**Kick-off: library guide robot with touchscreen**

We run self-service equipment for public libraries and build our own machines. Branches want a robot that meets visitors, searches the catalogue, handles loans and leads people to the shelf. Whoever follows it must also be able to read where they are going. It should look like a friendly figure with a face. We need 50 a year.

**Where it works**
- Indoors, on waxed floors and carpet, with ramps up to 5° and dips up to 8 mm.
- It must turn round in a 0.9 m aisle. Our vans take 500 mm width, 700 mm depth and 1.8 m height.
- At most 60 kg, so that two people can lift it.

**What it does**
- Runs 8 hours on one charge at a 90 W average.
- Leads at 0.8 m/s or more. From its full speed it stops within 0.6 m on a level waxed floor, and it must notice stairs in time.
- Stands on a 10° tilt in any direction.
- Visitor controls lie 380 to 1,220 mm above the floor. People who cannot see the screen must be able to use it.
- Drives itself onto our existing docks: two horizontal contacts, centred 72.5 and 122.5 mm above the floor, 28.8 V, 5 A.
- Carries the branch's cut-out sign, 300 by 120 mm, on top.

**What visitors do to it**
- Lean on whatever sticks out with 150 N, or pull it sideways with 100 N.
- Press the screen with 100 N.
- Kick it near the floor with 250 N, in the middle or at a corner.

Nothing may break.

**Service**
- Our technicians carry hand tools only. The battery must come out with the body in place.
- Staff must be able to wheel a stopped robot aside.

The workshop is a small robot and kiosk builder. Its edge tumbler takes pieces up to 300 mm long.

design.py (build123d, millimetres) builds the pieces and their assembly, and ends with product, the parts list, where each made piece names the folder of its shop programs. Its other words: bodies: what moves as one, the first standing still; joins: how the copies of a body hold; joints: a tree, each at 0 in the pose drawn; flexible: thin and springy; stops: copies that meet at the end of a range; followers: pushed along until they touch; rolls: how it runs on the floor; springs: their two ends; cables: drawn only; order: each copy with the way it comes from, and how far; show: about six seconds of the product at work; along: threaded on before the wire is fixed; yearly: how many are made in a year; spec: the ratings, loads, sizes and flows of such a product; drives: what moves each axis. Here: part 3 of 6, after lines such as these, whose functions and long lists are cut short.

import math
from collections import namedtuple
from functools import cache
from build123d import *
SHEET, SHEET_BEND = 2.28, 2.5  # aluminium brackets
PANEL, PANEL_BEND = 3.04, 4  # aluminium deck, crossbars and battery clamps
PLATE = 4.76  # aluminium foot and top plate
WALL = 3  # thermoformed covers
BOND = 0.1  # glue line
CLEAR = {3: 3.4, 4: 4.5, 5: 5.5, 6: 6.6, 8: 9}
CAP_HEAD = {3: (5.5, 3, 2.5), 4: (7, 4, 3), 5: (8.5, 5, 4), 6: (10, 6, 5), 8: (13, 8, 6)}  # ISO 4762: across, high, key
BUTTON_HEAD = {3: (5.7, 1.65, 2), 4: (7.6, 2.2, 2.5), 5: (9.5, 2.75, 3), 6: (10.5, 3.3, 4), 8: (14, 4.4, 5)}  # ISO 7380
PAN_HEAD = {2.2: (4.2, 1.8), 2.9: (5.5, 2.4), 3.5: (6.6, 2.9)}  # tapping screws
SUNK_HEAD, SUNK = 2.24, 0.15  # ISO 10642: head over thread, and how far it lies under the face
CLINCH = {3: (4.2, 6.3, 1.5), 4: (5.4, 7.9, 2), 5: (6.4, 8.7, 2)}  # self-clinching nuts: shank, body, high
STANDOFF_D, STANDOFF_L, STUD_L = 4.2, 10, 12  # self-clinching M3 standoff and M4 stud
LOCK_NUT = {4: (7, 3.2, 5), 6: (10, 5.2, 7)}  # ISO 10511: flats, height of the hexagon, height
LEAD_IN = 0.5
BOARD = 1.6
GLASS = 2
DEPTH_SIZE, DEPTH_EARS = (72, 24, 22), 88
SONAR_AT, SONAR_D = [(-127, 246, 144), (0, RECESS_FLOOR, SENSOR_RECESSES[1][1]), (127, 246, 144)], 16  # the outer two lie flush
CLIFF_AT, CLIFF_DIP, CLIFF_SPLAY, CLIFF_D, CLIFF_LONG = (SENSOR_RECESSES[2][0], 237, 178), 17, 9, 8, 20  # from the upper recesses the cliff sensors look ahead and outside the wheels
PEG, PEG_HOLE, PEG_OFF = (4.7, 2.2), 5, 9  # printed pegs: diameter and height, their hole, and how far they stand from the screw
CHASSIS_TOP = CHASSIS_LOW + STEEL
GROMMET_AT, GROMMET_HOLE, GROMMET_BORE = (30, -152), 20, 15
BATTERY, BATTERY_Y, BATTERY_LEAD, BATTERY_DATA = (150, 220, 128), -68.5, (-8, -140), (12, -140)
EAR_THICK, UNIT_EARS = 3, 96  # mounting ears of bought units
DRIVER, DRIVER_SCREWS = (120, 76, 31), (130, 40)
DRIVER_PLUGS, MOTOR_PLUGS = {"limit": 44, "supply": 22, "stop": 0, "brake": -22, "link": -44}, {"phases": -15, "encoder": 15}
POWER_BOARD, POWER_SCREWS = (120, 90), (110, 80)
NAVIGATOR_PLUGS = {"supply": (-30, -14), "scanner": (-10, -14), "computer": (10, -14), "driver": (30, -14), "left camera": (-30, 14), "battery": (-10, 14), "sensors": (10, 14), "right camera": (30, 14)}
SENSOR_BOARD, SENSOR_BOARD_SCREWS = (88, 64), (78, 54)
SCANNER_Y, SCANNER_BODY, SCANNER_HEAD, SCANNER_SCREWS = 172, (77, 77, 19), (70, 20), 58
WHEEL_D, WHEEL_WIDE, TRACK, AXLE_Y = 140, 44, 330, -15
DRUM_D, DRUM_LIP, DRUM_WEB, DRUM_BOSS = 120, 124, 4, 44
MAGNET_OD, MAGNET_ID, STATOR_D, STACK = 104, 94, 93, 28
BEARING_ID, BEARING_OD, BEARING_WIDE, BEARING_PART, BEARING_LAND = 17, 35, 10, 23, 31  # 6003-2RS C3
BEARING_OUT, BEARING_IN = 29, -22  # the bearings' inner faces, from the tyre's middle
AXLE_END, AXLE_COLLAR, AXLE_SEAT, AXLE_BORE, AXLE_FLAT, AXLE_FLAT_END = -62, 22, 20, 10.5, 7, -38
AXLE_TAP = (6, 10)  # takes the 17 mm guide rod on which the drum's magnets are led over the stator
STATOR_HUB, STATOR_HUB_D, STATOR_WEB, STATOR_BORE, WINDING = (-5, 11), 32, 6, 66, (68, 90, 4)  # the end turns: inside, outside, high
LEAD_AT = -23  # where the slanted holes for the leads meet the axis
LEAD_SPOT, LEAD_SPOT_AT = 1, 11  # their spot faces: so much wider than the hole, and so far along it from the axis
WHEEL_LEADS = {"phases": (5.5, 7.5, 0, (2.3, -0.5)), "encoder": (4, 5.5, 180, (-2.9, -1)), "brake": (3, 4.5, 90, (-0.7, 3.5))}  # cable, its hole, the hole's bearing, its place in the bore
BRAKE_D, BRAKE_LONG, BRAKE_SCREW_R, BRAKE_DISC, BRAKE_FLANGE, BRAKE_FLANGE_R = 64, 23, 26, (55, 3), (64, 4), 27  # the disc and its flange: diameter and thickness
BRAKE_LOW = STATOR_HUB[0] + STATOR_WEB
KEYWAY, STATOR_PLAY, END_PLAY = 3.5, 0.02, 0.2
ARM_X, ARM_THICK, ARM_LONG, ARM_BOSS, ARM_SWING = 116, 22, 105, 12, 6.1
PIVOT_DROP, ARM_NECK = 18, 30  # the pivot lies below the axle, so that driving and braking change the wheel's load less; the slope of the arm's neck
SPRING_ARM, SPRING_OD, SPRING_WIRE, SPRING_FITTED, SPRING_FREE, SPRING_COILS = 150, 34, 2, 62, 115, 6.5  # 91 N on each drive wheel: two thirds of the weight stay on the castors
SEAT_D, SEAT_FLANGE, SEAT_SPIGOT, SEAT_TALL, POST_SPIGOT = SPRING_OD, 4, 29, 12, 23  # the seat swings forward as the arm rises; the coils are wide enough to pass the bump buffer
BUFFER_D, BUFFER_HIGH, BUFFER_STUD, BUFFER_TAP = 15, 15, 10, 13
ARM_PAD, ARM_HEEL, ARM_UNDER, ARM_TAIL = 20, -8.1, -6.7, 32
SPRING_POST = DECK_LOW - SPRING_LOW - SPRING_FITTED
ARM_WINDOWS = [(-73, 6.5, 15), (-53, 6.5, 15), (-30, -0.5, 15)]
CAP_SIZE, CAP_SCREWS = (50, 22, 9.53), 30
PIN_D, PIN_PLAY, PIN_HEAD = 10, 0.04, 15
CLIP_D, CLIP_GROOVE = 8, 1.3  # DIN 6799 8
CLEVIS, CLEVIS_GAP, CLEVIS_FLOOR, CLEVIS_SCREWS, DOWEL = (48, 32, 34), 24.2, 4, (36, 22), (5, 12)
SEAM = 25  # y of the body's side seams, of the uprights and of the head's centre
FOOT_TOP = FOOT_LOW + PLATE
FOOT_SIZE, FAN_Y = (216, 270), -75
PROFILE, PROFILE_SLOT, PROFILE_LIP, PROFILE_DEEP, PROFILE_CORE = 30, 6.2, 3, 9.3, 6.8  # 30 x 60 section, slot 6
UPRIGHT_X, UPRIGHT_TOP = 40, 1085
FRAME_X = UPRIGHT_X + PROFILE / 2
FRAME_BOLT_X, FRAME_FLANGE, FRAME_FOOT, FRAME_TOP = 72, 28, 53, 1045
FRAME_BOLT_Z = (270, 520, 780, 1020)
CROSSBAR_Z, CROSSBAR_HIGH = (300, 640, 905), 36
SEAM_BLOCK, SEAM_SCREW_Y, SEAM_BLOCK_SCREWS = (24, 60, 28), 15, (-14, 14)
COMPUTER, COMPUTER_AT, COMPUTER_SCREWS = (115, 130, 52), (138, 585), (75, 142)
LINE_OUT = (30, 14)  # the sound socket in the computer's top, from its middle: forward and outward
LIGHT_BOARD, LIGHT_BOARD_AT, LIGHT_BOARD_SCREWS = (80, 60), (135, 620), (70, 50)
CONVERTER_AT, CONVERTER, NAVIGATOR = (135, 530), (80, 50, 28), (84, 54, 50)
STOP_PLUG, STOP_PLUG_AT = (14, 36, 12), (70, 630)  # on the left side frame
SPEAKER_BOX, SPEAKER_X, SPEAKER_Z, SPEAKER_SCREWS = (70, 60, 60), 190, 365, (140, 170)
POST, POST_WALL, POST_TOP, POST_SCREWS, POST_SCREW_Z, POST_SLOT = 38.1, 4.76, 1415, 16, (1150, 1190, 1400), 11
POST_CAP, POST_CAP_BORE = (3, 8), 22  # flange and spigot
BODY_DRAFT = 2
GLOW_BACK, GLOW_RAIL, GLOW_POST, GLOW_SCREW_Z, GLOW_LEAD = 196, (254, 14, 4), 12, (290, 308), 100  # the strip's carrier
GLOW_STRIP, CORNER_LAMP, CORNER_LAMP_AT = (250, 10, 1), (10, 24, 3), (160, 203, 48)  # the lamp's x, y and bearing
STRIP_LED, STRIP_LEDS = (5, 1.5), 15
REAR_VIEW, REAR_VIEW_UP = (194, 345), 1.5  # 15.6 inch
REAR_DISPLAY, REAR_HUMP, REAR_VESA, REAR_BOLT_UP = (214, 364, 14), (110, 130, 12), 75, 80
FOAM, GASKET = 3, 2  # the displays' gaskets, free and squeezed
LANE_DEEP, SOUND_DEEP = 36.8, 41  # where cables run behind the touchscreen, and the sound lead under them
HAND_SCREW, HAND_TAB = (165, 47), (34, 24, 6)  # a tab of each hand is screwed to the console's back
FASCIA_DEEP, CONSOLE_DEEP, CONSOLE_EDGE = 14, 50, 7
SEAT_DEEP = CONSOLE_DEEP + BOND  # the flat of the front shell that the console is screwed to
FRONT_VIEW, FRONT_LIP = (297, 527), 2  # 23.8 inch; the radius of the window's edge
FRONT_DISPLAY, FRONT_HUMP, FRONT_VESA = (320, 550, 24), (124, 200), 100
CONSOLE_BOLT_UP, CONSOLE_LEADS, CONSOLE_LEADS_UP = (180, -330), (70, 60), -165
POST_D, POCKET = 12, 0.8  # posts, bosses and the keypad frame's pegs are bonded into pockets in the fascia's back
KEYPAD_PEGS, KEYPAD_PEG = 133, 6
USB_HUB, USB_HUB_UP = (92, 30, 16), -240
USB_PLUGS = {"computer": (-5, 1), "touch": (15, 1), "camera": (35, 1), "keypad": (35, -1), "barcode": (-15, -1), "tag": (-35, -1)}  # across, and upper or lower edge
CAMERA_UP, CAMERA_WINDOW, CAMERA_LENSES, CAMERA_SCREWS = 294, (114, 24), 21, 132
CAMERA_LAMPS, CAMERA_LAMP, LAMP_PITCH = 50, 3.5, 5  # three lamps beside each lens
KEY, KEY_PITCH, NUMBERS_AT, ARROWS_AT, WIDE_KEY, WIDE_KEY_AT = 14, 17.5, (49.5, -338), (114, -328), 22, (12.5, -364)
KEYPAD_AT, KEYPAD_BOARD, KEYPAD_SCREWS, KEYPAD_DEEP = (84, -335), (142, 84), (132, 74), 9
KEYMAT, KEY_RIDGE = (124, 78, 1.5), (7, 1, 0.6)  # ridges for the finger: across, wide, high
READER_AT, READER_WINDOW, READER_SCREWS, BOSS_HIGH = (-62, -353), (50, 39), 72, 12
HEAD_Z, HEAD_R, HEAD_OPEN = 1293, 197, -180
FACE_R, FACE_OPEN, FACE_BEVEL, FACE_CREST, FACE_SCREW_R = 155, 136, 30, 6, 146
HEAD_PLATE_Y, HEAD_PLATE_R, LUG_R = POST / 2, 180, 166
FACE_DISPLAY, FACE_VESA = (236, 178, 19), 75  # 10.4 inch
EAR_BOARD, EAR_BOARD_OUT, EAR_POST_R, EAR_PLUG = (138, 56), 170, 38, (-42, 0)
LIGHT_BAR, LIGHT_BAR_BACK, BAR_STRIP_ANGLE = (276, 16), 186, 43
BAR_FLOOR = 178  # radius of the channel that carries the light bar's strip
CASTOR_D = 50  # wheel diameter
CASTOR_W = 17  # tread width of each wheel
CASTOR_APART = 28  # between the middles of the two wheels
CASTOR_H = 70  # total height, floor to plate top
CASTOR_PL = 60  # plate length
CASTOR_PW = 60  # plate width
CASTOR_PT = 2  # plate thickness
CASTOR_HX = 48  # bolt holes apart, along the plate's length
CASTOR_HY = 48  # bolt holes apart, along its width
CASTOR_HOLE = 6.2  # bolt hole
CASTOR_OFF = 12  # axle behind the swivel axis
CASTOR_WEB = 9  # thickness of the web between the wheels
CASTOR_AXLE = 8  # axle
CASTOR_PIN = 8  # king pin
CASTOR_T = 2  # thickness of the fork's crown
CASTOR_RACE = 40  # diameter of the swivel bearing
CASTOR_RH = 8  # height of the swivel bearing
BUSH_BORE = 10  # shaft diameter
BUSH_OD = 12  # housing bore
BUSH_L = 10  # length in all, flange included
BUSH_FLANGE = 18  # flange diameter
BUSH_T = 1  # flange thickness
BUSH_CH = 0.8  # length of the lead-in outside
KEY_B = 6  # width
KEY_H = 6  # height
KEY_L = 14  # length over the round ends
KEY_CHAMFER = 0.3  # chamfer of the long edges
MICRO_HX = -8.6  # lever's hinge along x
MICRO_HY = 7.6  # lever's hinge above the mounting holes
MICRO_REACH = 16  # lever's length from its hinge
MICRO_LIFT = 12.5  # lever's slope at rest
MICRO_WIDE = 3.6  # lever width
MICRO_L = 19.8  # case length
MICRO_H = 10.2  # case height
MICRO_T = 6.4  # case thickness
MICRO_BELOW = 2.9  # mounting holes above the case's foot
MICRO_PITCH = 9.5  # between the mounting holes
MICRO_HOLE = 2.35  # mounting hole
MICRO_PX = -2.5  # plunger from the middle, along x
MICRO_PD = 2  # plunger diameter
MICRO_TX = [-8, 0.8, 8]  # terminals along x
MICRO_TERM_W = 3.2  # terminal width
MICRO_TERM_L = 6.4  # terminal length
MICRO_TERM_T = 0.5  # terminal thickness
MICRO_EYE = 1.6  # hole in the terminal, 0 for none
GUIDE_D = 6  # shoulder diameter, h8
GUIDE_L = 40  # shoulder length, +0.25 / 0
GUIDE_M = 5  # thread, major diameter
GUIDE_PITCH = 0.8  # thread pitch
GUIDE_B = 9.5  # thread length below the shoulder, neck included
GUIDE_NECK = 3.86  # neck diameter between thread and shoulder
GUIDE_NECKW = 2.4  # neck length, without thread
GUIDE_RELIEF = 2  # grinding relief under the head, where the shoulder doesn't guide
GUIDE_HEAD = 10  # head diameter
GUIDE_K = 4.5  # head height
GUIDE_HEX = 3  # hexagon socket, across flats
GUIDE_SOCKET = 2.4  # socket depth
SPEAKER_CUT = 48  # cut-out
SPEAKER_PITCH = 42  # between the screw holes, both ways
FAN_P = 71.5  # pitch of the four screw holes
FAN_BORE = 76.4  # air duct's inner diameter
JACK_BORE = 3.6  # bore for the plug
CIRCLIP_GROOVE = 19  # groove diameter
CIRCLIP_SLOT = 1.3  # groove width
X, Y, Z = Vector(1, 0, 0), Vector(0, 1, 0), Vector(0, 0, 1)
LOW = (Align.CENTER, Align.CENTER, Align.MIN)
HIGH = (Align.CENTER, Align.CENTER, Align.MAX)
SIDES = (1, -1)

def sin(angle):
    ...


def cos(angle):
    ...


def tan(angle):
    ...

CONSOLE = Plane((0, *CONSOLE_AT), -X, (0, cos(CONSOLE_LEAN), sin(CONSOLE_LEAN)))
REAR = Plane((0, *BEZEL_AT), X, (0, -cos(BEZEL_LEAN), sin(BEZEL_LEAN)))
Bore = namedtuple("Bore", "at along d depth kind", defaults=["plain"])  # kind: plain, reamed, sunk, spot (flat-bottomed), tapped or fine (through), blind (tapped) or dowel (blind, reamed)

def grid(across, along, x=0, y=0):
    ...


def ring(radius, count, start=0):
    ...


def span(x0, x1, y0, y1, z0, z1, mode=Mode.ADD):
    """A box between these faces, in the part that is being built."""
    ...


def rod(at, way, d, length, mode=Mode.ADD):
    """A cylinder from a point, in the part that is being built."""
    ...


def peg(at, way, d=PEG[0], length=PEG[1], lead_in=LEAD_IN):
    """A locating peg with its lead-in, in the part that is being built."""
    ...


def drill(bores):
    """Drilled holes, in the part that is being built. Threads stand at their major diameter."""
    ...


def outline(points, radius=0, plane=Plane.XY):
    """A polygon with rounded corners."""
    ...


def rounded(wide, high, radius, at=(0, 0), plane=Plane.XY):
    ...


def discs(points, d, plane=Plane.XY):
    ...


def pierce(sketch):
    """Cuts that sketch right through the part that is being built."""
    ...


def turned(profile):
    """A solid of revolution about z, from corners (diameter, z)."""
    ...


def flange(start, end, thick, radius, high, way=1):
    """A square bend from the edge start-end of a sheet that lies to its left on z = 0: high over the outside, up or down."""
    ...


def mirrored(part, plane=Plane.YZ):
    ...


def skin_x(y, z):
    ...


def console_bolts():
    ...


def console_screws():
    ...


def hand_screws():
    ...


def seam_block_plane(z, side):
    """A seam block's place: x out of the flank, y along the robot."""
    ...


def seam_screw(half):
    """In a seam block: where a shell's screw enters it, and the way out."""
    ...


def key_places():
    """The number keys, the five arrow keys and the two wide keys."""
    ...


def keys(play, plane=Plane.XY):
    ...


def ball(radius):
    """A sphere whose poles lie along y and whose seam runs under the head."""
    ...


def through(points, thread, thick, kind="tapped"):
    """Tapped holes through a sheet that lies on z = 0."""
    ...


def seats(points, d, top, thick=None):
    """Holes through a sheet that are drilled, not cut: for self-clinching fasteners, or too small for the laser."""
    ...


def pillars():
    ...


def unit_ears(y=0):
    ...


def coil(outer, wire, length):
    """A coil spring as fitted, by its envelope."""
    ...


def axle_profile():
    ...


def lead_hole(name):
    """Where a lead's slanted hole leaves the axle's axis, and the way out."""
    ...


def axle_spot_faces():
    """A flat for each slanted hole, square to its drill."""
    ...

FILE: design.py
def axle_bores():
    slanted = [Bore(at + out * LEAD_SPOT_AT, -out, WHEEL_LEADS[name][1], 8) for name in WHEEL_LEADS for at, out in [lead_hole(name)]]
    return [Bore((0, 0, AXLE_END), Z, AXLE_BORE, LEAD_AT + 8 - AXLE_END), *slanted, Bore(Z * axle_profile()[-1][1], -Z, *AXLE_TAP, "blind")]


def keyway():
    with BuildSketch(Plane((KEYWAY - AXLE_SEAT / 2, 0, sum(STATOR_HUB) / 2), Z, -X)) as slot:
        SlotOverall(KEY_L, KEY_B)
    return slot.sketch


@cache
def make_axle():
    with BuildPart() as axle:
        add(turned(axle_profile()))
        span(-AXLE_FLAT, -15, -15, 15, AXLE_END - 1, AXLE_FLAT_END, Mode.SUBTRACT)
        add(sleeve(CIRCLIP_GROOVE, AXLE_COLLAR, STATOR_HUB[1], STATOR_HUB[1] + CIRCLIP_SLOT), mode=Mode.SUBTRACT)
        extrude(keyway(), 5, mode=Mode.SUBTRACT)
        drill(axle_spot_faces())
        drill(axle_bores())
    return axle.part


@cache
def make_tyre():
    with BuildPart() as tyre:
        Cylinder(WHEEL_D / 2, WHEEL_WIDE)
        fillet(tyre.edges().filter_by(GeomType.CIRCLE), 7)
        Cylinder(DRUM_D / 2 + 0.02, WHEEL_WIDE, mode=Mode.SUBTRACT)
    return tyre.part


@cache
def make_stator():
    with BuildPart() as stator:
        Cylinder(STATOR_D / 2, STACK)
        with PolarLocations(STATOR_D / 2, 18):
            Box(6, 2.5, STACK, mode=Mode.SUBTRACT)
        Cylinder(STATOR_BORE / 2, STACK, mode=Mode.SUBTRACT)
        rod(Z * STATOR_HUB[0], Z, STATOR_BORE + 2, STATOR_WEB)
        peg(Z * STATOR_HUB[0], Z, STATOR_HUB_D, STATOR_HUB[1] - STATOR_HUB[0])  # the hub, which centres the brake
        pierce(discs(ring(BRAKE_SCREW_R, 4, 45), CLEAR[3]))
        pierce(discs([(0, BRAKE_SCREW_R)], 11))  # for the brake's lead
        Cylinder(AXLE_SEAT / 2, STACK, mode=Mode.SUBTRACT)
        span(0, KEYWAY - AXLE_SEAT / 2 - KEY_H - 0.3, -KEY_B / 2, KEY_B / 2, -20, 20, Mode.SUBTRACT)
    return stator.part


def brake_disc():
    """The two faces of the brake's friction disc."""
    outer = BRAKE_LOW + BRAKE_LONG - 2.5
    return outer - BRAKE_DISC[1], outer


@cache
def make_brake():
    """Magnet body, armature and end plate, as released."""
    (low, high), top, bore, room = brake_disc(), BRAKE_LOW + BRAKE_LONG, STATOR_HUB_D + 0.1, BRAKE_DISC[0] + 2
    with BuildPart() as brake:
        add(turned([(bore, BRAKE_LOW), (BRAKE_D, BRAKE_LOW), (BRAKE_D, top), (bore, top), (bore, high + 0.3), (room, high + 0.3), (room, low - 0.3), (bore, low - 0.3)]))
        extrude(discs(ring(BRAKE_SCREW_R, 4, 45), 3, Plane.XY.offset(BRAKE_LOW)), 8, mode=Mode.SUBTRACT)
    return brake.part


@cache
def make_brake_rotor():
    """The friction disc on its splined, flanged hub."""
    (low, high), (across, thick), bore, hub = brake_disc(), BRAKE_FLANGE, AXLE_SEAT + 2, STATOR_HUB_D - 2
    with BuildPart() as rotor:
        add(turned([(bore, low), (BRAKE_DISC[0], low), (BRAKE_DISC[0], high), (hub, high), (hub, BEARING_OUT - thick), (across, BEARING_OUT - thick), (across, BEARING_OUT - LEAD_IN), (across - 1, BEARING_OUT),
                    (BEARING_OD + 1, BEARING_OUT), (BEARING_OD + 1, BEARING_OUT - 1), (bore, BEARING_OUT - 1)]))
        pierce(discs(ring(BRAKE_FLANGE_R, 4), 4))
    return rotor.part


@cache
def make_winding():
    with BuildPart() as winding:
        add(sleeve(*WINDING[:2], 0, WINDING[2]))
        fillet(winding.edges().group_by(Axis.Z)[-1], 3)
    return winding.part


@cache
def make_magnet_ring():
    return turned([(MAGNET_ID, -STACK / 2), (MAGNET_OD - 0.1, -STACK / 2), (MAGNET_OD - 0.1, STACK / 2), (MAGNET_ID, STACK / 2)])


@cache
def make_encoder_ring():
    return turned([(40, BEARING_IN), (56, BEARING_IN), (56, BEARING_IN + 2), (40, BEARING_IN + 2)])


@cache
def make_encoder_reader():
    with BuildPart() as reader:
        span(-29, -19, -6, 6, BEARING_IN + 2.6, STATOR_HUB[0])
    return reader.part


@cache
def bearing_ring(inner, outer):
    return turned([(inner, 0), (outer, 0), (outer, BEARING_WIDE), (inner, BEARING_WIDE)])


# Suspension. The swing arm is drawn from the side; its origin lies over the pivot, level with the axle


def swing_arm_outline():
    tail, heel = -SPRING_ARM - ARM_TAIL / 2, -ARM_LONG - CAP_SIZE[0] / 2
    with BuildSketch() as side:
        under, over = ((way * ARM_BOSS * sin(ARM_NECK), way * ARM_BOSS * cos(ARM_NECK) - PIVOT_DROP) for way in (-1, 1))
        knee = lambda at, y: (at[0] - (y - at[1]) / tan(ARM_NECK), y)
        corners = [(tail, ARM_HEEL), (heel - 12, ARM_HEEL), (heel - 4, ARM_UNDER), knee(under, ARM_UNDER), under, over, knee(over, ARM_PAD), (tail, ARM_PAD)]
        Polygon(*corners, align=None)
        for picked, radius in (((0, 1, 7), 4), ((2, 3, 6), 10)):
            fillet([side.vertices().sort_by_distance((*corners[k], 0))[0] for k in picked], radius)
        with Locations((0, -PIVOT_DROP)):
            Circle(ARM_BOSS)
        with Locations((-ARM_LONG, -10)):
            SlotCenterToCenter(20, BEARING_ID, rotation=90, mode=Mode.SUBTRACT)
    return side.sketch


def swing_arm_bores():
    middle = ARM_THICK / 2
    clamp = [Bore((-ARM_LONG + end * CAP_SCREWS / 2, ARM_UNDER, middle), Y, 6, 17, "blind") for end in SIDES]
    spring = [Bore((-SPRING_ARM, y, middle), way, 4, BUFFER_TAP, "blind") for y, way in ((ARM_PAD, -Y), (ARM_HEEL, Y))]
    return [Bore((0, -PIVOT_DROP, ARM_THICK), -Z, BUSH_OD, ARM_THICK + 1, "reamed"), *clamp, *spring]


@cache
def make_swing_arm():
    with BuildPart() as arm:
        extrude(swing_arm_outline(), ARM_THICK)
        for x, y, d in ARM_WINDOWS:
            pierce(discs([(x, y)], d))
        drill(swing_arm_bores())
    return arm.part


def axle_cap_bores():
    return seats([(end * CAP_SCREWS / 2, 0) for end in SIDES], CLEAR[6], CAP_SIZE[2])


@cache
def make_axle_cap():
    with BuildPart() as cap:
        extrude(rounded(*CAP_SIZE[:2], 3), CAP_SIZE[2])
        drill(axle_cap_bores())
    return cap.part


def clevis_outline():
    with BuildSketch() as section:
        with Locations((0, CLEVIS[2] / 2)):
            Rectangle(CLEVIS[0], CLEVIS[2])
        with Locations((0, CLEVIS_FLOOR + 30)):
            RectangleRounded(CLEVIS_GAP, 60, 6.5, mode=Mode.SUBTRACT)
        fillet(section.vertices().group_by(Axis.Y)[0] + section.vertices().group_by(Axis.Y)[-1], 1.5)
    return section.sketch


def clevis_bores():
    middle = CLEVIS[1] / 2
    screws = [Bore((x, 0, z), Y, 5, 13, "blind") for x, z in grid(*CLEVIS_SCREWS, 0, middle)]
    dowels = [Bore((end * CLEVIS_SCREWS[0] / 2, 0, middle), Y, DOWEL[0], 9, "dowel") for end in SIDES]
    return [Bore((CLEVIS[0] / 2, WHEEL_D / 2 - PIVOT_DROP - CHASSIS_TOP, middle), -X, PIN_D, CLEVIS[0] + 1, "reamed"), *screws, *dowels]


@cache
def make_clevis():
    with BuildPart() as clevis:
        extrude(clevis_outline(), CLEVIS[1])
        drill(clevis_bores())
    return clevis.part


def pin_profile():
    shank, groove = PIN_D - PIN_PLAY, -CLEVIS[0] - 0.1
    return [(0, groove - 4), (shank - 1, groove - 4), (shank, groove - 3.5), (shank, groove - CLIP_GROOVE), (CLIP_D, groove - CLIP_GROOVE), (CLIP_D, groove), (shank, groove), (shank, 0),
            (PIN_HEAD, 0), (PIN_HEAD, 2.5), (PIN_HEAD - 1, 3), (0, 3)]


@cache
def make_pivot_pin():
    return turned(pin_profile())


def spring_seat_profile():
    return [(CLEAR[4], 0), (SEAT_D, 0), (SEAT_D, SEAT_FLANGE), (SEAT_SPIGOT, SEAT_FLANGE), (SEAT_SPIGOT, SEAT_TALL - 1), (SEAT_SPIGOT - 2, SEAT_TALL), (8, SEAT_TALL), (8, SEAT_TALL - 5), (CLEAR[4], SEAT_TALL - 5)]


@cache
def make_spring_seat():
    return turned(spring_seat_profile())


def spring_post_profile():
    tip = SPRING_POST + POST_SPIGOT
    return [(0, 0), (SEAT_D, 0), (SEAT_D, SPRING_POST), (SEAT_SPIGOT, SPRING_POST), (SEAT_SPIGOT, SPRING_POST + 6), (BUFFER_D + 1, tip), (0, tip)]


def spring_post_bores():
    return [Bore((0, 0, 0), Z, 4, 12, "blind"), Bore((0, 0, SPRING_POST + POST_SPIGOT), -Z, 4, BUFFER_TAP, "blind")]


@cache
def make_spring_post():
    with BuildPart() as post:
        add(turned(spring_post_profile()))
        drill(spring_post_bores())
    return post.part


@cache
def make_wheel_spring():
    return coil(SPRING_OD, SPRING_WIRE, SPRING_FITTED)


# Upright frame


def upright_cores():
    return [(side * UPRIGHT_X, SEAM + end * PROFILE / 2) for side in SIDES for end in SIDES]


def foot_bores():
    return through(grid(FAN_P, FAN_P, 0, FAN_Y), 4, PLATE)


def make_foot_plate():
    with BuildPart() as foot:
        extrude(rounded(*FOOT_SIZE, 8), PLATE)
        pierce(discs(pillars() + upright_cores(), CLEAR[8]))
        pierce(discs([(0, FAN_Y)], FAN_BORE))
        pierce(rounded(80, 44, 10, (0, 92)))
        drill(foot_bores())
    return foot.part

def upright_section():
    half, neck = PROFILE / 2, PROFILE_SLOT / 2
    groove = [(-1, neck), (PROFILE_LIP, neck), (PROFILE_LIP, 6.6), (5.8, 6.6), (PROFILE_DEEP, 3.3)]
    groove += [(deep, -across) for deep, across in groove[::-1]]
    with BuildSketch() as section:
        RectangleRounded(PROFILE, 2 * PROFILE, 2)
        for end in SIDES:
            add(outline([(across, end * (PROFILE - deep)) for deep, across in groove]), mode=Mode.SUBTRACT)
            for side in SIDES:
                add(outline([(side * (half - deep), end * half + across) for deep, across in groove]), mode=Mode.SUBTRACT)
                add(rounded(4.4, 4.4, 1, (side * (half - 4.2), end * (PROFILE - 4.2))), mode=Mode.SUBTRACT)
        add(discs([(0, half), (0, -half)], PROFILE_CORE), mode=Mode.SUBTRACT)
        add(outline([(13, -6.4), (13, 6.4), (7.5, 6.4), (4.5, 9.3), (-4.5, 9.3), (-7.5, 6.4), (-13, 6.4), (-13, -6.4), (-7.5, -6.4), (-4.5, -9.3), (4.5, -9.3), (7.5, -6.4)]), mode=Mode.SUBTRACT)
    return section.sketch


def upright_bores():
    return [Bore((0, end * PROFILE / 2, z), way, 8, 20, "blind") for end in SIDES for z, way in ((0, Z), (UPRIGHT_TOP - FOOT_TOP, -Z))]


@cache
def make_upright():
    with BuildPart() as upright:
        extrude(upright_section(), UPRIGHT_TOP - FOOT_TOP)
        drill(upright_bores())
    return upright.part


REAR_CARRIER = WALL + GASKET + REAR_DISPLAY[2] + REAR_HUMP[2] + SHEET  # from the bezel's face to the carrier's back


def rear_bolts():
    return grid(2 * FRAME_BOLT_X, 2 * REAR_BOLT_UP)


def frame_bolts():
    return [(SEAM + end * PROFILE / 2, z) for z in FRAME_BOLT_Z for end in SIDES]


def side_frame_bores(side):
    if side > 0:
        return seats(grid(*COMPUTER_SCREWS, *COMPUTER_AT), CLINCH[4][0], SHEET)
    return seats([(CONVERTER_AT[0] + x, CONVERTER_AT[1]) for x, y in unit_ears()], CLINCH[4][0], 0, SHEET) + seats(grid(*LIGHT_BOARD_SCREWS, *LIGHT_BOARD_AT), STANDOFF_D, 0, SHEET)


@cache
def side_frame():
    """The right side frame as seen from its side, with the flanges for foot, console and rear display."""
    bend = SHEET + SHEET_BEND
    flat = lambda plane, up, deep: tuple(plane.from_local_coords((0, up, -deep - bend)))[1:]
    own = lambda p: Vector(p.Y, p.Z, p.X - FRAME_X)
    foot = [(end * FOOT_SIZE[1] / 2, FOOT_TOP + bend) for end in (-1, 1)]
    front = [flat(CONSOLE, up, SEAT_DEEP + WALL) for up in (CONSOLE_BOLT_UP[1] - 22, CONSOLE_BOLT_UP[0] + 22)]
    rear = [flat(REAR, way * (REAR_BOLT_UP + 20), REAR_CARRIER) for way in SIDES]
    back, ahead, heel = SEAM - PROFILE + 1, SEAM + PROFILE, FOOT_TOP + 30
    with BuildPart() as frame:
        extrude(outline([*foot, (foot[1][0], heel), *front, (ahead, FRAME_TOP), (back, FRAME_TOP), *rear, (back, 672), (back, 400), (foot[0][0], heel)]), SHEET)
        for window in ([(back + 1, 268), (back + 1, 366), (-92, 268)], [(back + 1, 700), (back + 1, 995), (-122, 895), (-152, 742)],
                       [(ahead + 8, 268), (112, 268), (196, 475), (ahead + 8, 475)], [(ahead + 8, 695), (204, 695), (164, 952), (ahead + 8, 1008)]):
            pierce(outline(window, 8))
        pierce(discs(frame_bolts(), CLEAR[5]))
        for edge, high in ((foot, FRAME_FOOT), (front, FRAME_FLANGE), (rear, FRAME_FLANGE)):
            add(flange(*edge, SHEET, SHEET_BEND, high))
        for x, y in pillars()[::2]:
            rod(own(Vector(x, y, FOOT_TOP - 1)), Y, CLEAR[8], SHEET + 2, Mode.SUBTRACT)
        for plane, deep, ups in ((CONSOLE, SEAT_DEEP + WALL, CONSOLE_BOLT_UP), (REAR, REAR_CARRIER, (REAR_BOLT_UP, -REAR_BOLT_UP))):
            for up in ups:
                rod(own(plane.from_local_coords((0, up, 1 - deep)) + X * FRAME_BOLT_X), (-plane.z_dir.Y, -plane.z_dir.Z, 0), CLEAR[5], SHEET + 2, Mode.SUBTRACT)
    return frame.part


def make_right_side_frame():
    with BuildPart() as frame:
        add(side_frame())
        drill(side_frame_bores(1))
    return frame.part


def make_left_side_frame():
    with BuildPart() as frame:
        mirror(side_frame(), Plane.XY)
        drill(side_frame_bores(-1))
    return frame.part


def block_screws(z):
    """x and z of the screws that hold the two seam blocks to the crossbar at that height."""
    points = [seam_block_plane(z, side).from_local_coords((SEAM_BLOCK_SCREWS[0], 0, end * SEAM_BLOCK_SCREWS[1] / 2)) for side in SIDES for end in SIDES]
    return [(p.X, p.Z) for p in points]


def speaker_box_screws():
    return [(side * x, CROSSBAR_Z[0]) for side in SIDES for x in SPEAKER_SCREWS]


def glow_carrier_screws():
    return [(side * (GLOW_BACK - GLOW_RAIL[2] - GLOW_POST / 2), z) for side in SIDES for z in GLOW_SCREW_Z]


def crossbar(z):
    ends = [(skin_x(SEAM, height) - WALL - 6, height) for height in (z - CROSSBAR_HIGH / 2, z + CROSSBAR_HIGH / 2)]
    with BuildPart() as bar:
        extrude(outline([*ends, *((-x, height) for x, height in ends[::-1])], 3), PANEL)
        pierce(discs([(side * UPRIGHT_X, z) for side in SIDES], CLEAR[5]))
        pierce(discs(block_screws(z) + (speaker_box_screws() + glow_carrier_screws() if z == CROSSBAR_Z[0] else []), CLEAR[3]))
    return bar.part


def make_lower_crossbar():
    return crossbar(CROSSBAR_Z[0])


def make_middle_crossbar():
    return crossbar(CROSSBAR_Z[1])


def make_upper_crossbar():
    return crossbar(CROSSBAR_Z[2])


@cache
def make_seam_block():
    deep, long, high = SEAM_BLOCK
    land = SEAM_SCREW_Y + 5
    half = [(-BOND - land * tan(BODY_DRAFT), land), (-3, long / 2), (-deep, long / 2)]
    with BuildPart() as block:
        extrude(outline([(-BOND, 0), *half, *((x, -y) for x, y in half[::-1])]), high / 2, both=True)
        extrude(outline([(0, -5), (0, 5), (-2.5, high / 2), (-deep, high / 2), (-deep, -high / 2), (-2.5, -high / 2)], plane=Plane.XZ), long, both=True, mode=Mode.INTERSECT)
        for way in SIDES:
            at, out = seam_screw(way)
            rod(at + out, -out, 4, 10, Mode.SUBTRACT)
            rod((SEAM_BLOCK_SCREWS[0], -long / 2, way * SEAM_BLOCK_SCREWS[1] / 2), Y, 2.3, 13, Mode.SUBTRACT)
        span(-deep - 1, -11, -12, long / 2 - 4, 4 - high / 2, high / 2 - 4, Mode.SUBTRACT)
    return block.part


def make_right_speaker_box():
    deep, wide, high = SPEAKER_BOX
    back, low = SEAM - wide / 2, SPEAKER_Z - high / 2
    with BuildPart() as box:
        span(SPEAKER_X - deep, SPEAKER_X, back, back + wide, low, low + high)
        span(SPEAKER_X - deep + 2, SPEAKER_X - 4, back + 2, back + wide - 2, low + 2, low + high - 2, Mode.SUBTRACT)
        rod((SPEAKER_X, SEAM, SPEAKER_Z), -X, SPEAKER_CUT, 5, Mode.SUBTRACT)
        for y, z in grid(SPEAKER_PITCH, SPEAKER_PITCH, SEAM, SPEAKER_Z):
            rod((SPEAKER_X, y, z), -X, 7, 11)
            rod((SPEAKER_X, y, z), -X, 2.3, 10, Mode.SUBTRACT)
        rod((SPEAKER_X - deep, SEAM, low + 8), X, 4, 3, Mode.SUBTRACT)  # for the lead
        for x in SPEAKER_SCREWS:
            span(x - 5, x + 5, back, back + 12, CROSSBAR_Z[0] - 6, low)
            rod((x, back, CROSSBAR_Z[0]), Y, 2.3, 12, Mode.SUBTRACT)
    return box.part


def make_left_speaker_box():
    return mirrored(make_right_speaker_box())


def make_top_plate():
    with BuildPart() as top:
        extrude(rounded(2 * FRAME_X, 2 * PROFILE + 4, 5, (0, SEAM)), PLATE)
        pierce(discs(upright_cores(), CLEAR[8]))
        pierce(discs([(0, SEAM)], 28))
    return top.part


def head_screws():
    """From the head's centre."""
    return [(side * POST_SCREWS / 2, z - HEAD_Z) for z in POST_SCREW_Z for side in SIDES]


def post_bores():
    return [Bore((x, POST / 2, HEAD_Z + z - UPRIGHT_TOP - PLATE), -Y, 4, POST_WALL + 1, "tapped") for x, z in head_screws()]


def make_head_post():
    with BuildPart() as post:
        with BuildSketch():
            Rectangle(POST, POST)
            Rectangle(POST - 2 * POST_WALL, POST - 2 * POST_WALL, mode=Mode.SUBTRACT)
        extrude(amount=POST_TOP - UPRIGHT_TOP - PLATE)
        drill(post_bores())
    return post.part


def make_post_cap():
    """Keeps the cables off the post's sawn edge."""
    inside = POST - 2 * POST_WALL - 2 * BOND
    with BuildPart() as cap:
        extrude(rounded(POST - 1, POST - 1, 3), POST_CAP[0])
        extrude(rounded(inside, inside, 2), -POST_CAP[1])
        pierce(discs([(0, 0)], POST_CAP_BORE))
        fillet(cap.faces().sort_by(Axis.Z)[-1].inner_wires().edges(), 2.5)
    return cap.part


def head_plate_bores():
    return seats(ring(FACE_SCREW_R, 4, 45), CLINCH[3][0], SHEET)


def make_head_plate():
    with BuildPart() as plate:
        Cylinder(HEAD_PLATE_R, SHEET, align=LOW)
        for side in SIDES:
            pierce(rounded(100, 200, 10, (side * (HEAD_PLATE_R + 20), 0)))  # clears an ear
        pierce(discs([(side * 90, 0) for side in SIDES], 76))
        pierce(discs(grid(116, 220), 60))
        with BuildSketch(), Locations(*head_screws()):  # the head is set to the neck in these slots
            SlotOverall(POST_SLOT, CLEAR[4], rotation=90)
        extrude(amount=SHEET, mode=Mode.SUBTRACT)
        pierce(discs(ring(LUG_R, 4, 45) + grid(FACE_VESA, FACE_VESA), CLEAR[4]))
        pierce(discs(ring(LUG_R - PEG_OFF, 4, 45), PEG_HOLE))
        drill(head_plate_bores())
    return plate.part


@cache
def make_dome_lug():
    with BuildPart() as lug:
        extrude(outline([(LUG_R - PEG_OFF - 4, HEAD_PLATE_Y), (LUG_R - 8, 0), (HEAD_R - 14, -42), (HEAD_R, -42), (HEAD_R, -4), (LUG_R + 8, 4), (LUG_R + 8, HEAD_PLATE_Y)]), 9, both=True)
        add(ball(HEAD_R - WALL - BOND), mode=Mode.INTERSECT)
        rod((LUG_R, HEAD_PLATE_Y, 0), -Y, 5, 11, Mode.SUBTRACT)
        peg((LUG_R - PEG_OFF, HEAD_PLATE_Y, 0), Y)
    return lug.part


# Inside the console and behind the rear display


def front_carrier_bores():
    return seats(console_bolts() + console_screws() + hand_screws(), CLINCH[5][0], SHEET)


def rear_carrier_bores():
    return seats(rear_bolts(), CLINCH[5][0], SHEET)


def make_front_carrier():
    with BuildPart() as carrier:
        extrude(rounded(2 * FRAME_BOLT_X + 24, CONSOLE_BOLT_UP[0] - CONSOLE_BOLT_UP[1] + 26, 8, (0, sum(CONSOLE_BOLT_UP) / 2)), SHEET)
        extrude(rounded(2 * HAND_SCREW[0] + 20, 36, 8, (0, HAND_SCREW[1])), SHEET)
        pierce(rounded(CONSOLE_LEADS[0] + 30, 200, 10, (0, CONSOLE_LEADS_UP - 37)))
        pierce(rounded(100, 80, 10, (0, 115)))
        pierce(discs(grid(FRONT_VESA, FRONT_VESA), CLEAR[4]))  # VESA 100
        drill(front_carrier_bores())
    return carrier.part


def make_rear_carrier():
    with BuildPart() as carrier:
        extrude(rounded(2 * FRAME_BOLT_X + 24, 2 * REAR_BOLT_UP + 26, 8), SHEET)
        pierce(discs([(0, 0)], 56))
        pierce(discs(grid(REAR_VESA, REAR_VESA), CLEAR[4]))  # VESA 75
        drill(rear_carrier_bores())
    return carrier.part


def gasket(display, view):
    with BuildPart() as frame:
        extrude(rounded(display[0] - 2, display[1] - 2, 3), FOAM)
        pierce(rounded(view[0] + 3, view[1] + 3, 4))
    return frame.part


def make_front_gasket():
    return gasket(FRONT_DISPLAY, FRONT_VIEW)


def make_rear_gasket():
    return gasket(REAR_DISPLAY, REAR_VIEW)


@cache
def make_console_post():
    with BuildPart() as post:
        peg((0, 0, 0), Z, POST_D, CONSOLE_DEEP - 2 * WALL - BOND + POCKET, 0.3)
        rod((0, 0, 0), Z, 4, 9, Mode.SUBTRACT)
    return post.part


@cache
def make_module_boss():
    with BuildPart() as boss:
        peg((0, 0, 0), Z, POST_D, BOSS_HIGH + POCKET, 0.3)
        rod((0, 0, 0), Z, 2.3, BOSS_HIGH - 2, Mode.SUBTRACT)
    return boss.part


def make_keypad_frame():
    with BuildPart() as frame:
        extrude(rounded(*KEYPAD_BOARD, 3), KEYPAD_DEEP)
        pierce(rounded(KEYMAT[0] - 3, KEYMAT[1] - 3, 2))
        extrude(rounded(KEYMAT[0] + 0.5, KEYMAT[1] + 0.5, 2, plane=Plane.XY.offset(KEYPAD_DEEP - KEYMAT[2])), 5, mode=Mode.SUBTRACT)
        pierce(discs(grid(*KEYPAD_SCREWS), 2.3))
        for side in SIDES:
            peg((side * KEYPAD_PEGS / 2, 0, KEYPAD_DEEP), Z, KEYPAD_PEG, POCKET, 0.3)
    return frame.part


def key_ridges(plane):
    """What a finger tells the keys by: a pip on each middle key, a wedge on each arrow key, a triangle and a cross on the wide keys."""
    (numbers, arrows, wide), (across, ridge, _) = key_places(), KEY_RIDGE
    with BuildSketch(plane) as ridges:
        with Locations(numbers[4], arrows[0]):
            Circle(ridge)
        with Locations(arrows[0]), PolarLocations(KEY_PITCH, 4):
            RegularPolygon(across / 2, 3)
        with Locations(wide[0]):
            for turn in (45, -45):
                Rectangle(across + ridge, ridge, rotation=turn)
        with Locations(wide[1]):
            RegularPolygon(across / 2 + ridge, 3, rotation=90)
            RegularPolygon(across / 2 - ridge, 3, rotation=90, mode=Mode.SUBTRACT)
    return ridges.sketch


def make_keymat():
    with BuildPart() as mat:
        extrude(rounded(*KEYMAT[:2], 2, KEYPAD_AT), -KEYMAT[2])
        extrude(keys(0.8), WALL + 2)
        fillet(mat.edges().group_by(Axis.Z)[-1], 0.8)
        extrude(key_ridges(Plane.XY.offset(WALL + 2)), KEY_RIDGE[2])
        extrude(discs(sum(key_places(), []), 5, Plane.XY.offset(-KEYMAT[2])), -2)  # plungers
    return mat.part


def circuit_board(size, screws):
    with BuildPart() as board:
        extrude(rounded(*size, 3), BOARD)
        pierce(discs(grid(*screws), 3.2))
    return board.part


def make_power_board():
    return circuit_board(POWER_BOARD, POWER_SCREWS)


def make_sensor_board():
    return circuit_board(SENSOR_BOARD, SENSOR_BOARD_SCREWS)


def make_light_board():
    return circuit_board(LIGHT_BOARD, LIGHT_BOARD_SCREWS)


def make_keypad_board():
    return circuit_board(KEYPAD_BOARD, KEYPAD_SCREWS)


@cache
def make_ear_board():
    with BuildPart() as board:
        Cylinder(EAR_BOARD[0] / 2, BOARD, align=LOW)
        pierce(discs([(0, 0)], EAR_BOARD[1]))
        pierce(discs(ring(EAR_POST_R, 3), 3.2))
    return board.part


# Bought units, by their outsides


def socket(at, way, wide=12, high=6):
    """A keyed socket sunk into a face of the unit that is being built; way points out of it."""
    plane = Plane(at, z_dir=way) if abs(Vector(way).Z) > 0.5 else Plane(at, Vector(way).cross(Z), way)
    extrude(outline([(-wide / 2, high / 2), (-wide / 2, 1.5 - high / 2), (1.5 - wide / 2, -high / 2), (wide / 2, -high / 2), (wide / 2, high / 2)], plane=plane), -6, mode=Mode.SUBTRACT)


def boxed_unit(size, screws, sockets):
    """A case on z = 0 with an ear at each screw; sockets: x, y, the way out."""
    with BuildPart() as unit:
        extrude(rounded(*size[:2], 4), size[2])
        chamfer(unit.edges().group_by(Axis.Z)[-1], 1.5)
        for x, y in screws:
            extrude(rounded(*((20, 12) if abs(x) > size[0] / 2 else (12, 20)), 3, (x - math.copysign(5, x), y) if abs(x) > size[0] / 2 else (x, y - math.copysign(5, y))), EAR_THICK)
        pierce(discs(screws, CLEAR[4]))
        for x, y, way in sockets:
            socket((x, y, size[2] * (1 + way.Z) / 2), way, 16, 10)
    return unit.part


def make_driver():
    motors = [(side * DRIVER[0] / 2, y, X * side) for side in SIDES for y in MOTOR_PLUGS.values()]
    return boxed_unit(DRIVER, grid(*DRIVER_SCREWS), [*motors, *((x, DRIVER[1] / 2, Y) for x in DRIVER_PLUGS.values())])


def make_navigator():
    return boxed_unit(NAVIGATOR, unit_ears(), [(x, y, Z) for x, y in NAVIGATOR_PLUGS.values()])


@cache
def make_converter():
    return boxed_unit(CONVERTER, unit_ears(), [(x, 0, Z) for x in (-20, 0, 20)])


def make_computer():
    with BuildPart() as unit:
        add(boxed_unit(COMPUTER, grid(*COMPUTER_SCREWS), [(x, way * COMPUTER[1] / 2, Y * way) for x in (-40, -20, 0, 20, 40) for way in SIDES]))
        with Locations((0, 0, COMPUTER[2])), GridLocations(9, 0, 11, 1):
            Box(5, COMPUTER[1] - 16, 16, mode=Mode.SUBTRACT)  # cooling fins
        rod((LINE_OUT[0], COMPUTER[1] / 2, COMPUTER[2] / 2 + LINE_OUT[1]), -Y, JACK_BORE, 6, Mode.SUBTRACT)
    return unit.part


def make_battery():
    with BuildPart() as battery:
        extrude(rounded(*BATTERY[:2], 6), BATTERY[2])
        chamfer(battery.edges().group_by(Axis.Z)[0] + battery.edges().group_by(Axis.Z)[-1], 3)
        extrude(rounded(80, 22, 8, (0, 70 - BATTERY[1] / 2), Plane.XY.offset(BATTERY[2])), -12, mode=Mode.SUBTRACT)  # grip
        socket((BATTERY_LEAD[0], BATTERY_LEAD[1] - BATTERY_Y, BATTERY[2]), Z, 16, 10)
        socket((BATTERY_DATA[0], BATTERY_DATA[1] - BATTERY_Y, BATTERY[2]), Z)
    return battery.part


def make_usb_hub():
    with BuildPart() as hub:
        extrude(rounded(*USB_HUB[:2], 3), USB_HUB[2])
        for x, edge in USB_PLUGS.values():
            socket((x, edge * USB_HUB[1] / 2, CONSOLE_DEEP - WALL - BOND - LANE_DEEP), Y * edge)
    return hub.part


def make_stop_plug():
    with BuildPart() as plug:
        extrude(rounded(*STOP_PLUG[:2], 1), STOP_PLUG[2])
        span(-2.5, 2.5, -4, 12, STOP_PLUG[2], STOP_PLUG[2] + 3)  # latch
        for end in SIDES:
            socket((0, end * STOP_PLUG[1] / 2, STOP_PLUG[2] / 2), Y * end, 10, 8)
    return plug.part


def make_scanner():
    with BuildPart() as scanner:
        extrude(rounded(*SCANNER_BODY[:2], 8), SCANNER_BODY[2])
        rod(Z * SCANNER_BODY[2], Z, *SCANNER_HEAD)
        fillet(scanner.edges().group_by(Axis.Z)[-1], 2)
        extrude(discs(grid(SCANNER_SCREWS, SCANNER_SCREWS), 3), 6, mode=Mode.SUBTRACT)
        socket((0, -SCANNER_BODY[1] / 2, 9), -Y)
    return scanner.part


@cache
def make_depth_camera():
    wide, high, deep = DEPTH_SIZE
    with BuildPart() as camera:
        extrude(rounded(wide, high, 5), -deep)
        extrude(rounded(DEPTH_EARS + 10, 10, 4, plane=Plane.XY.offset(-deep / 2)), 2)
        pierce(discs([(end * DEPTH_EARS / 2, 0) for end in SIDES], CLEAR[3]))
        extrude(discs([(-22, 0), (0, 0), (22, 0)], 11), -1.5, mode=Mode.SUBTRACT)
        socket((0, 0, -deep), -Z, 9, 5)
    return camera.part


@cache
def make_sonar():
    return turned([(0, -16), (SONAR_D + 3, -16), (SONAR_D + 3, -8), (SONAR_D, -8), (SONAR_D, 0), (SONAR_D + 1.2, 0), (SONAR_D - 1, 1.5), (SONAR_D - 3, 1.5), (SONAR_D - 3, -1), (0, -1)])


@cache
def make_cliff_sensor():
    return turned([(0, -CLIFF_LONG), (CLIFF_D + 3, -CLIFF_LONG), (CLIFF_D + 3, -8), (CLIFF_D, -8), (CLIFF_D, 0), (CLIFF_D + 1.2, 0), (CLIFF_D - 1, 1.5), (CLIFF_D - 3, 1.5), (CLIFF_D - 3, 0.5), (0, 0.5)])


@cache
def make_drop_sensor():
    with BuildPart() as sensor:
        extrude(outline(ring(7.5, 6)), 4)
        rod(Z * -5, Z, 8, 33)
    return sensor.part


def display(size, hump, vesa):
    """An open-frame monitor behind its glass; z = 0 is the glass's front."""
    with BuildPart() as monitor:
        extrude(rounded(*size[:2], 4, plane=Plane.XY.offset(-GLASS)), GLASS - size[2])
        extrude(rounded(*hump[:2], 6, plane=Plane.XY.offset(-size[2])), -hump[2])
        extrude(discs(grid(vesa, vesa), 4, Plane.XY.offset(-size[2] - hump[2])), 8, mode=Mode.SUBTRACT)
        for x in (-15, 15):
            socket((x, -hump[1] / 2, -size[2] - hump[2] / 2), -Y, 14, 6)
    return monitor.part


def glass(size):
    with BuildPart() as pane:
        extrude(rounded(*size[:2], 4), -GLASS)
    return pane.part


def make_front_display():
    return display(FRONT_DISPLAY, (*FRONT_HUMP, CONSOLE_DEEP - 2 * WALL - GASKET - FRONT_DISPLAY[2] - SHEET), FRONT_VESA)


def make_rear_display():
    return display(REAR_DISPLAY, REAR_HUMP, REAR_VESA)


def make_face_display():
    return display((*FACE_DISPLAY[:2], 8), (110, 100, FACE_DISPLAY[2] - 8), FACE_VESA)


def module_board(screws, high):
    """The mounting strip of a module that stands on two bosses; z = 0 is the console's face."""
    with BuildPart() as strip:
        extrude(rounded(screws + 10, high, 3, plane=Plane.XY.offset(-WALL - BOND - BOSS_HIGH)), -BOARD)
        pierce(discs([(end * screws / 2, 0) for end in SIDES], CLEAR[3]))
    return strip.part


def make_camera_module():
    floor = -WALL - BOND - BOSS_HIGH
    with BuildPart() as module:
        add(module_board(CAMERA_SCREWS, 20))
        span(-54, 54, -9, 9, floor - 8, floor + 8)
        for side in SIDES:
            rod((side * CAMERA_LENSES / 2, 0, floor), Z, 11, -floor - 0.5)
            rod((side * CAMERA_LENSES / 2, 0, 0), -Z, 6, 2, Mode.SUBTRACT)
        socket((35, 0, floor - 8), -Z, 9, 5)
    return module.part


def make_camera_lamps():
    with BuildPart() as lamps:
        with Locations((0, 0, -0.5)), GridLocations(CAMERA_LAMPS, LAMP_PITCH, 2, 3):
            Box(CAMERA_LAMP, CAMERA_LAMP, WALL + BOND + BOSS_HIGH - 8.5, align=HIGH)
    return lamps.part


def make_barcode_reader():
    with BuildPart() as reader:
        add(module_board(READER_SCREWS, 16))
        span(-28, 28, -22.5, 22.5, -38, -WALL - 0.5)
        extrude(rounded(READER_WINDOW[0] - 1, READER_WINDOW[1] - 1, 2.5, plane=Plane.XY.offset(-1)), -WALL)
        rod((0, 14, -1), -Z, 6, 2, Mode.SUBTRACT)
        socket((0, 22.5, -33), Y, 9, 5)
    return reader.part


def slab(wide, high, thick):
    with BuildPart() as unit:
        extrude(rounded(wide, high, 1), thick)
    return unit.part


def make_bar_strip():
    (_, wide, thick), (led, high) = GLOW_STRIP, STRIP_LED
    with BuildPart() as strip:
        with BuildSketch(Plane.XZ):
            with Locations((BAR_FLOOR + BOND + thick / 2, 0)):
                Rectangle(thick, wide)
        revolve(axis=Axis.Z, revolution_arc=2 * BAR_STRIP_ANGLE)
        with PolarLocations(BAR_FLOOR + thick + high / 2, STRIP_LEDS, BAR_STRIP_ANGLE / STRIP_LEDS, 2 * BAR_STRIP_ANGLE):
            Box(high, led, led)
    return strip.part


@cache
def make_glow_strip():
    led, high = STRIP_LED
    with BuildPart() as strip:
        add(slab(*GLOW_STRIP))
        with Locations((0, 0, GLOW_STRIP[2])), GridLocations(GLOW_STRIP[0] / STRIP_LEDS, 0, STRIP_LEDS, 1):
            Box(led, led, high, align=LOW)
    return strip.part


@cache
def make_grommet():
    hole, barb = GROMMET_HOLE, -PANEL - 0.05
    return turned([(GROMMET_BORE, 2), (hole + 4, 2), (hole + 4, 0), (hole, 0), (hole, barb), (hole + 1.2, barb), (hole - 1, barb - 2.5), (GROMMET_BORE, barb - 2.5)])


@cache
def make_buffer():
    with BuildPart() as buffer:
        Cylinder(BUFFER_D / 2, BUFFER_HIGH, align=LOW)
        fillet(buffer.edges().group_by(Axis.Z)[-1], 2)
        rod((0, 0, 0), -Z, 4, BUFFER_STUD)
    return buffer.part


# Fasteners. A screw's origin is the middle of its bearing face, and its shank points to -z


def hexagon(flats, z=0):
    return outline(ring(flats / 2 / cos(30), 6), plane=Plane.XY.offset(z))


def screw(profile, d, length, key, top):
    with BuildPart() as part:
        add(turned([(0, -length), (0.8 * d, -length), (d, 0.1 * d - length), *profile, (0, top)]))
        extrude(hexagon(key, top), -0.5 * key, mode=Mode.SUBTRACT)
    return part.part


@cache
def cap_screw(d, length):
    across, high, key = CAP_HEAD[d]
    return screw([(d, 0), (across, 0), (across, 0.9 * high), (across - 0.2 * high, high)], d, length, key, high)


@cache
def button_screw(d, length):
    across, high, key = BUTTON_HEAD[d]
    return screw([(d, 0), (across, 0), (across, 0.15 * high), (0.9 * across, 0.45 * high), (0.7 * across, 0.8 * high), (0.45 * across, high)], d, length, key, high)


@cache
def sunk_screw(d, length):
    return screw([(d, -d * (SUNK_HEAD - 1) / 2), (d * SUNK_HEAD, 0)], d, length, BUTTON_HEAD[d][2], 0)


@cache
def tapping_screw(d, length):
    across, high = PAN_HEAD[d]
    with BuildPart() as part:
        add(turned([(0, -length), (0.2 * d, -length), (d, 0.8 * d - length), (d, 0), (across, 0), (across, 0.5 * high), (0.65 * across, high), (0, high)]))
        for wide, long in ((0.2 * d, d), (d, 0.2 * d)):
            span(-wide / 2, wide / 2, -long / 2, long / 2, 0.4 * high, high, Mode.SUBTRACT)
    return part.part


@cache
def sleeve(bore, outside, low, high):
    return turned([(bore, low), (outside, low), (outside, high), (bore, high)])


def insert(d, length):
    return sleeve(d, d + 1, -length, 0)


@cache
def clinch_nut(d):
    shank, body, high = CLINCH[d]
    return turned([(d, -0.9), (shank, -0.9), (shank, 0), (body, 0), (body, high), (d, high)])


@cache
def lock_nut(d):
    flats, body, high = LOCK_NUT[d]
    with BuildPart() as nut:
        extrude(hexagon(flats), body)
        Cylinder(0.46 * flats, high, align=LOW)
        Cylinder(d / 2, high, align=LOW, mode=Mode.SUBTRACT)
    return nut.part


def washer(bore, outside, thick):
    return sleeve(bore, outside, 0, thick)


@cache
def disc(d, thick):
    return turned([(0, 0), (d, 0), (d, thick), (0, thick)])


@cache
def stud_standoff(d, flats, length, stud, tapped):
    with BuildPart() as standoff:
        extrude(hexagon(flats), length)
        rod((0, 0, 0), -Z, d, stud)
        rod(Z * length, -Z, d, tapped, Mode.SUBTRACT)
    return standoff.part


@cache
def e_clip():
    with BuildPart() as clip:
        add(sleeve(CLIP_D, 16, 0, 1))
        span(0, 10, -3.3, 3.3, 0, 1, Mode.SUBTRACT)
    return clip.part


# Catalogue units


@cache
def make_castor_plate():
    with BuildPart() as plate:
        with Locations((0, 0, -CASTOR_PT / 2)):
            Box(CASTOR_PL, CASTOR_PW, CASTOR_PT)
        fillet(plate.edges().filter_by(Axis.Z), 2.5 * CASTOR_PT)
        with GridLocations(CASTOR_HX, CASTOR_HY, 2, 2):
            Hole(CASTOR_HOLE / 2)
        with Locations((0, 0, -CASTOR_PT)):  # upper ball race
            Cone(0.36 * CASTOR_RACE, 0.46 * CASTOR_RACE, 0.45 * CASTOR_RH, rotation=(180, 0, 0), align=LOW)
        floor = CASTOR_PT + CASTOR_RH + CASTOR_T
        Cylinder(CASTOR_PIN / 2, floor + 0.2, align=HIGH)  # king pin, riveted under the fork
        with Locations((0, 0, -floor - 0.2)):
            Cone(0.7 * CASTOR_PIN, 0.45 * CASTOR_PIN, 0.2 * CASTOR_PIN, rotation=(180, 0, 0), align=LOW)
        Cylinder(0.6 * CASTOR_PIN, CASTOR_PT, mode=Mode.SUBTRACT)  # the pin's head lies sunk in the plate
    return plate.part


@cache
def make_castor_fork():
    top, axle = -CASTOR_PT - CASTOR_RH, CASTOR_D / 2 - CASTOR_H
    hub = (CASTOR_APART + CASTOR_W) / 2 - 2.8
    with BuildPart() as fork:
        with BuildSketch(Plane.XZ):  # the web between the wheels
            with Locations((-CASTOR_OFF, axle)):
                Circle(1.2 * CASTOR_AXLE)
            add(outline([(-CASTOR_OFF - CASTOR_AXLE, axle), (CASTOR_AXLE - CASTOR_OFF, axle), (0.45 * CASTOR_RACE, top), (-0.45 * CASTOR_RACE, top)]))
        extrude(amount=CASTOR_WEB / 2, both=True)
        rod(Z * top, -Z, CASTOR_RACE, CASTOR_T)  # crown
        with Locations((0, 0, top)):  # lower ball race
            Cone(CASTOR_RACE / 2, 0.46 * CASTOR_RACE, 0.5 * CASTOR_RH, align=LOW)
        rod(Z * (top - CASTOR_T), Z, CASTOR_PIN + 0.2, CASTOR_RH, Mode.SUBTRACT)
        rod(Z * (top - CASTOR_T), -Z, 1.6 * CASTOR_PIN, 3, Mode.SUBTRACT)  # room for the king pin's head
        for side in SIDES:  # the axle and its heads
            rod((-CASTOR_OFF, 0, axle), Y * side, CASTOR_AXLE, hub)
            rod((-CASTOR_OFF, side * hub, axle), Y * side, 1.6 * CASTOR_AXLE, 2)
    return fork.part


@cache
def make_castor_wheel():
    """About z, with its outer side at +z."""
    with BuildPart() as wheel:
        Cylinder(CASTOR_D / 2, CASTOR_W)
        fillet(wheel.edges().filter_by(GeomType.CIRCLE), 2)
        rod(Z * CASTOR_W / 2, -Z, 0.7 * CASTOR_D, 3, Mode.SUBTRACT)  # the hub lies in from the tread
        rod((0, 0, 0), -Z, 2 * CASTOR_AXLE, (CASTOR_APART - CASTOR_WEB) / 2 - 0.2)
        Cylinder(CASTOR_AXLE / 2 + 0.1, 2 * CASTOR_W, mode=Mode.SUBTRACT)
    return wheel.part


@cache
def make_bush():
    with BuildPart() as bush:
        with Locations((0, 0, BUSH_T - BUSH_L)):
            Cylinder(BUSH_OD / 2, BUSH_L, align=LOW)
        chamfer(bush.edges().filter_by(GeomType.CIRCLE).sort_by(Axis.Z)[0], BUSH_CH, BUSH_CH * math.tan(math.radians(30)), reference=bush.faces().filter_by(GeomType.CYLINDER)[0])
        Cylinder(BUSH_FLANGE / 2, BUSH_T, align=LOW)
        Cylinder(BUSH_BORE / 2, 3 * BUSH_L, mode=Mode.SUBTRACT)
        rims = bush.edges().filter_by(GeomType.CIRCLE)
        chamfer(rims.group_by(Axis.Z)[-1].sort_by(SortBy.RADIUS)[0], 0.3 * BUSH_T)
        fillet(rims.group_by(Axis.Z)[-1].sort_by(SortBy.RADIUS)[-1], 0.2 * BUSH_T)
    return bush.part


@cache
def make_key():
    with BuildPart() as key:
        with BuildSketch():
            SlotOverall(KEY_L, KEY_B)
        extrude(amount=KEY_H)
        chamfer(key.faces().sort_by(Axis.Z)[0].edges() + key.faces().sort_by(Axis.Z)[-1].edges(), KEY_CHAMFER)
    return key.part


@cache
def make_micro_case():
    top = MICRO_H - MICRO_BELOW
    with BuildPart() as case:
        with Locations((0, top - MICRO_H / 2, MICRO_T / 2)):
            Box(MICRO_L, MICRO_H, MICRO_T)
        chamfer(case.edges().filter_by(Axis.Z), 0.4)
        with Locations((-MICRO_PITCH / 2, 0, MICRO_T / 2), (MICRO_PITCH / 2, 0, MICRO_T / 2)):
            Cylinder(MICRO_HOLE / 2, MICRO_T, mode=Mode.SUBTRACT)
        with Locations((MICRO_PX, top - 1.4, MICRO_T / 2)):
            Box(MICRO_PD + 0.9, 2.8, MICRO_PD + 0.1, mode=Mode.SUBTRACT)  # the plunger's guide
        with Locations((MICRO_HX, MICRO_HY, MICRO_T / 2)):
            Cylinder(0.65, MICRO_WIDE + 0.2, mode=Mode.SUBTRACT)  # groove for the lever's hinge
        with BuildSketch(Plane.XY.offset(MICRO_T - 1.2)):
            with Locations((0, top - MICRO_H / 2)):
                Rectangle(MICRO_L, MICRO_H)
                Rectangle(MICRO_L - 0.4, MICRO_H - 0.4, mode=Mode.SUBTRACT)
        extrude(amount=0.15, mode=Mode.SUBTRACT)  # joint of case and cover
    return case.part

@cache
def make_micro_lever():
    under = (MICRO_PX - MICRO_HX) * math.tan(math.radians(MICRO_LIFT)) + MICRO_HY  # the lever's height over the plunger
    foot = MICRO_H - MICRO_BELOW - 1
    with BuildPart() as lever:
        with Locations(Location((MICRO_HX, MICRO_HY, MICRO_T / 2), (0, 0, MICRO_LIFT))):
            Cylinder(0.6, MICRO_WIDE)  # rolled end, the hinge
            with Locations((MICRO_REACH / 2, 0, 0)):
                Box(MICRO_REACH, 0.3, MICRO_WIDE)
        with Locations(Location((MICRO_PX, (under - 0.1 + foot) / 2, MICRO_T / 2), (90, 0, 0))):
            Cylinder(MICRO_PD / 2, under - 0.1 - foot)  # the plunger, which follows the lever
    return lever.part


@cache
def make_micro_terminals():
    with BuildPart() as tabs:
        with Locations(*[(x, -MICRO_BELOW - MICRO_TERM_L / 2, MICRO_T / 2) for x in MICRO_TX]):
            Box(MICRO_TERM_T, MICRO_TERM_L, MICRO_TERM_W)
        if MICRO_EYE:
            with Locations(*[Location((x, -MICRO_BELOW - MICRO_TERM_L + 2.2, MICRO_T / 2), (0, 90, 0)) for x in MICRO_TX]):
                Cylinder(MICRO_EYE / 2, 2, mode=Mode.SUBTRACT)
    return tabs.part


@cache
def make_shoulder_screw():
    with BuildPart() as screw:
        with Locations((0, 0, GUIDE_L + GUIDE_K)):
            Cylinder(GUIDE_HEAD / 2, GUIDE_K, align=HIGH)
        chamfer(screw.edges().group_by(Axis.Z)[-1], 0.04 * GUIDE_HEAD)
        with BuildSketch(Plane.XY.offset(GUIDE_L + GUIDE_K)):
            RegularPolygon(GUIDE_HEX / 2, 6, major_radius=False)
        extrude(amount=-GUIDE_SOCKET, mode=Mode.SUBTRACT)
        with Locations((0, 0, GUIDE_L)):
            Cylinder(0.47 * GUIDE_D, GUIDE_RELIEF, align=HIGH)
        with Locations((0, 0, GUIDE_L - GUIDE_RELIEF)):
            Cylinder(GUIDE_D / 2, GUIDE_L - GUIDE_RELIEF, align=HIGH)  # the ground shoulder
        chamfer(screw.edges().group_by(Axis.Z)[0], 0.03 * GUIDE_D)
        Cylinder(GUIDE_NECK / 2, GUIDE_NECKW, align=HIGH)
        with Locations((0, 0, -GUIDE_NECKW)):
            Cylinder(GUIDE_M / 2, GUIDE_B - GUIDE_NECKW, align=HIGH)  # the thread, at its major diameter
        chamfer(screw.edges().group_by(Axis.Z)[0], 0.6 * GUIDE_PITCH)
    return screw.part
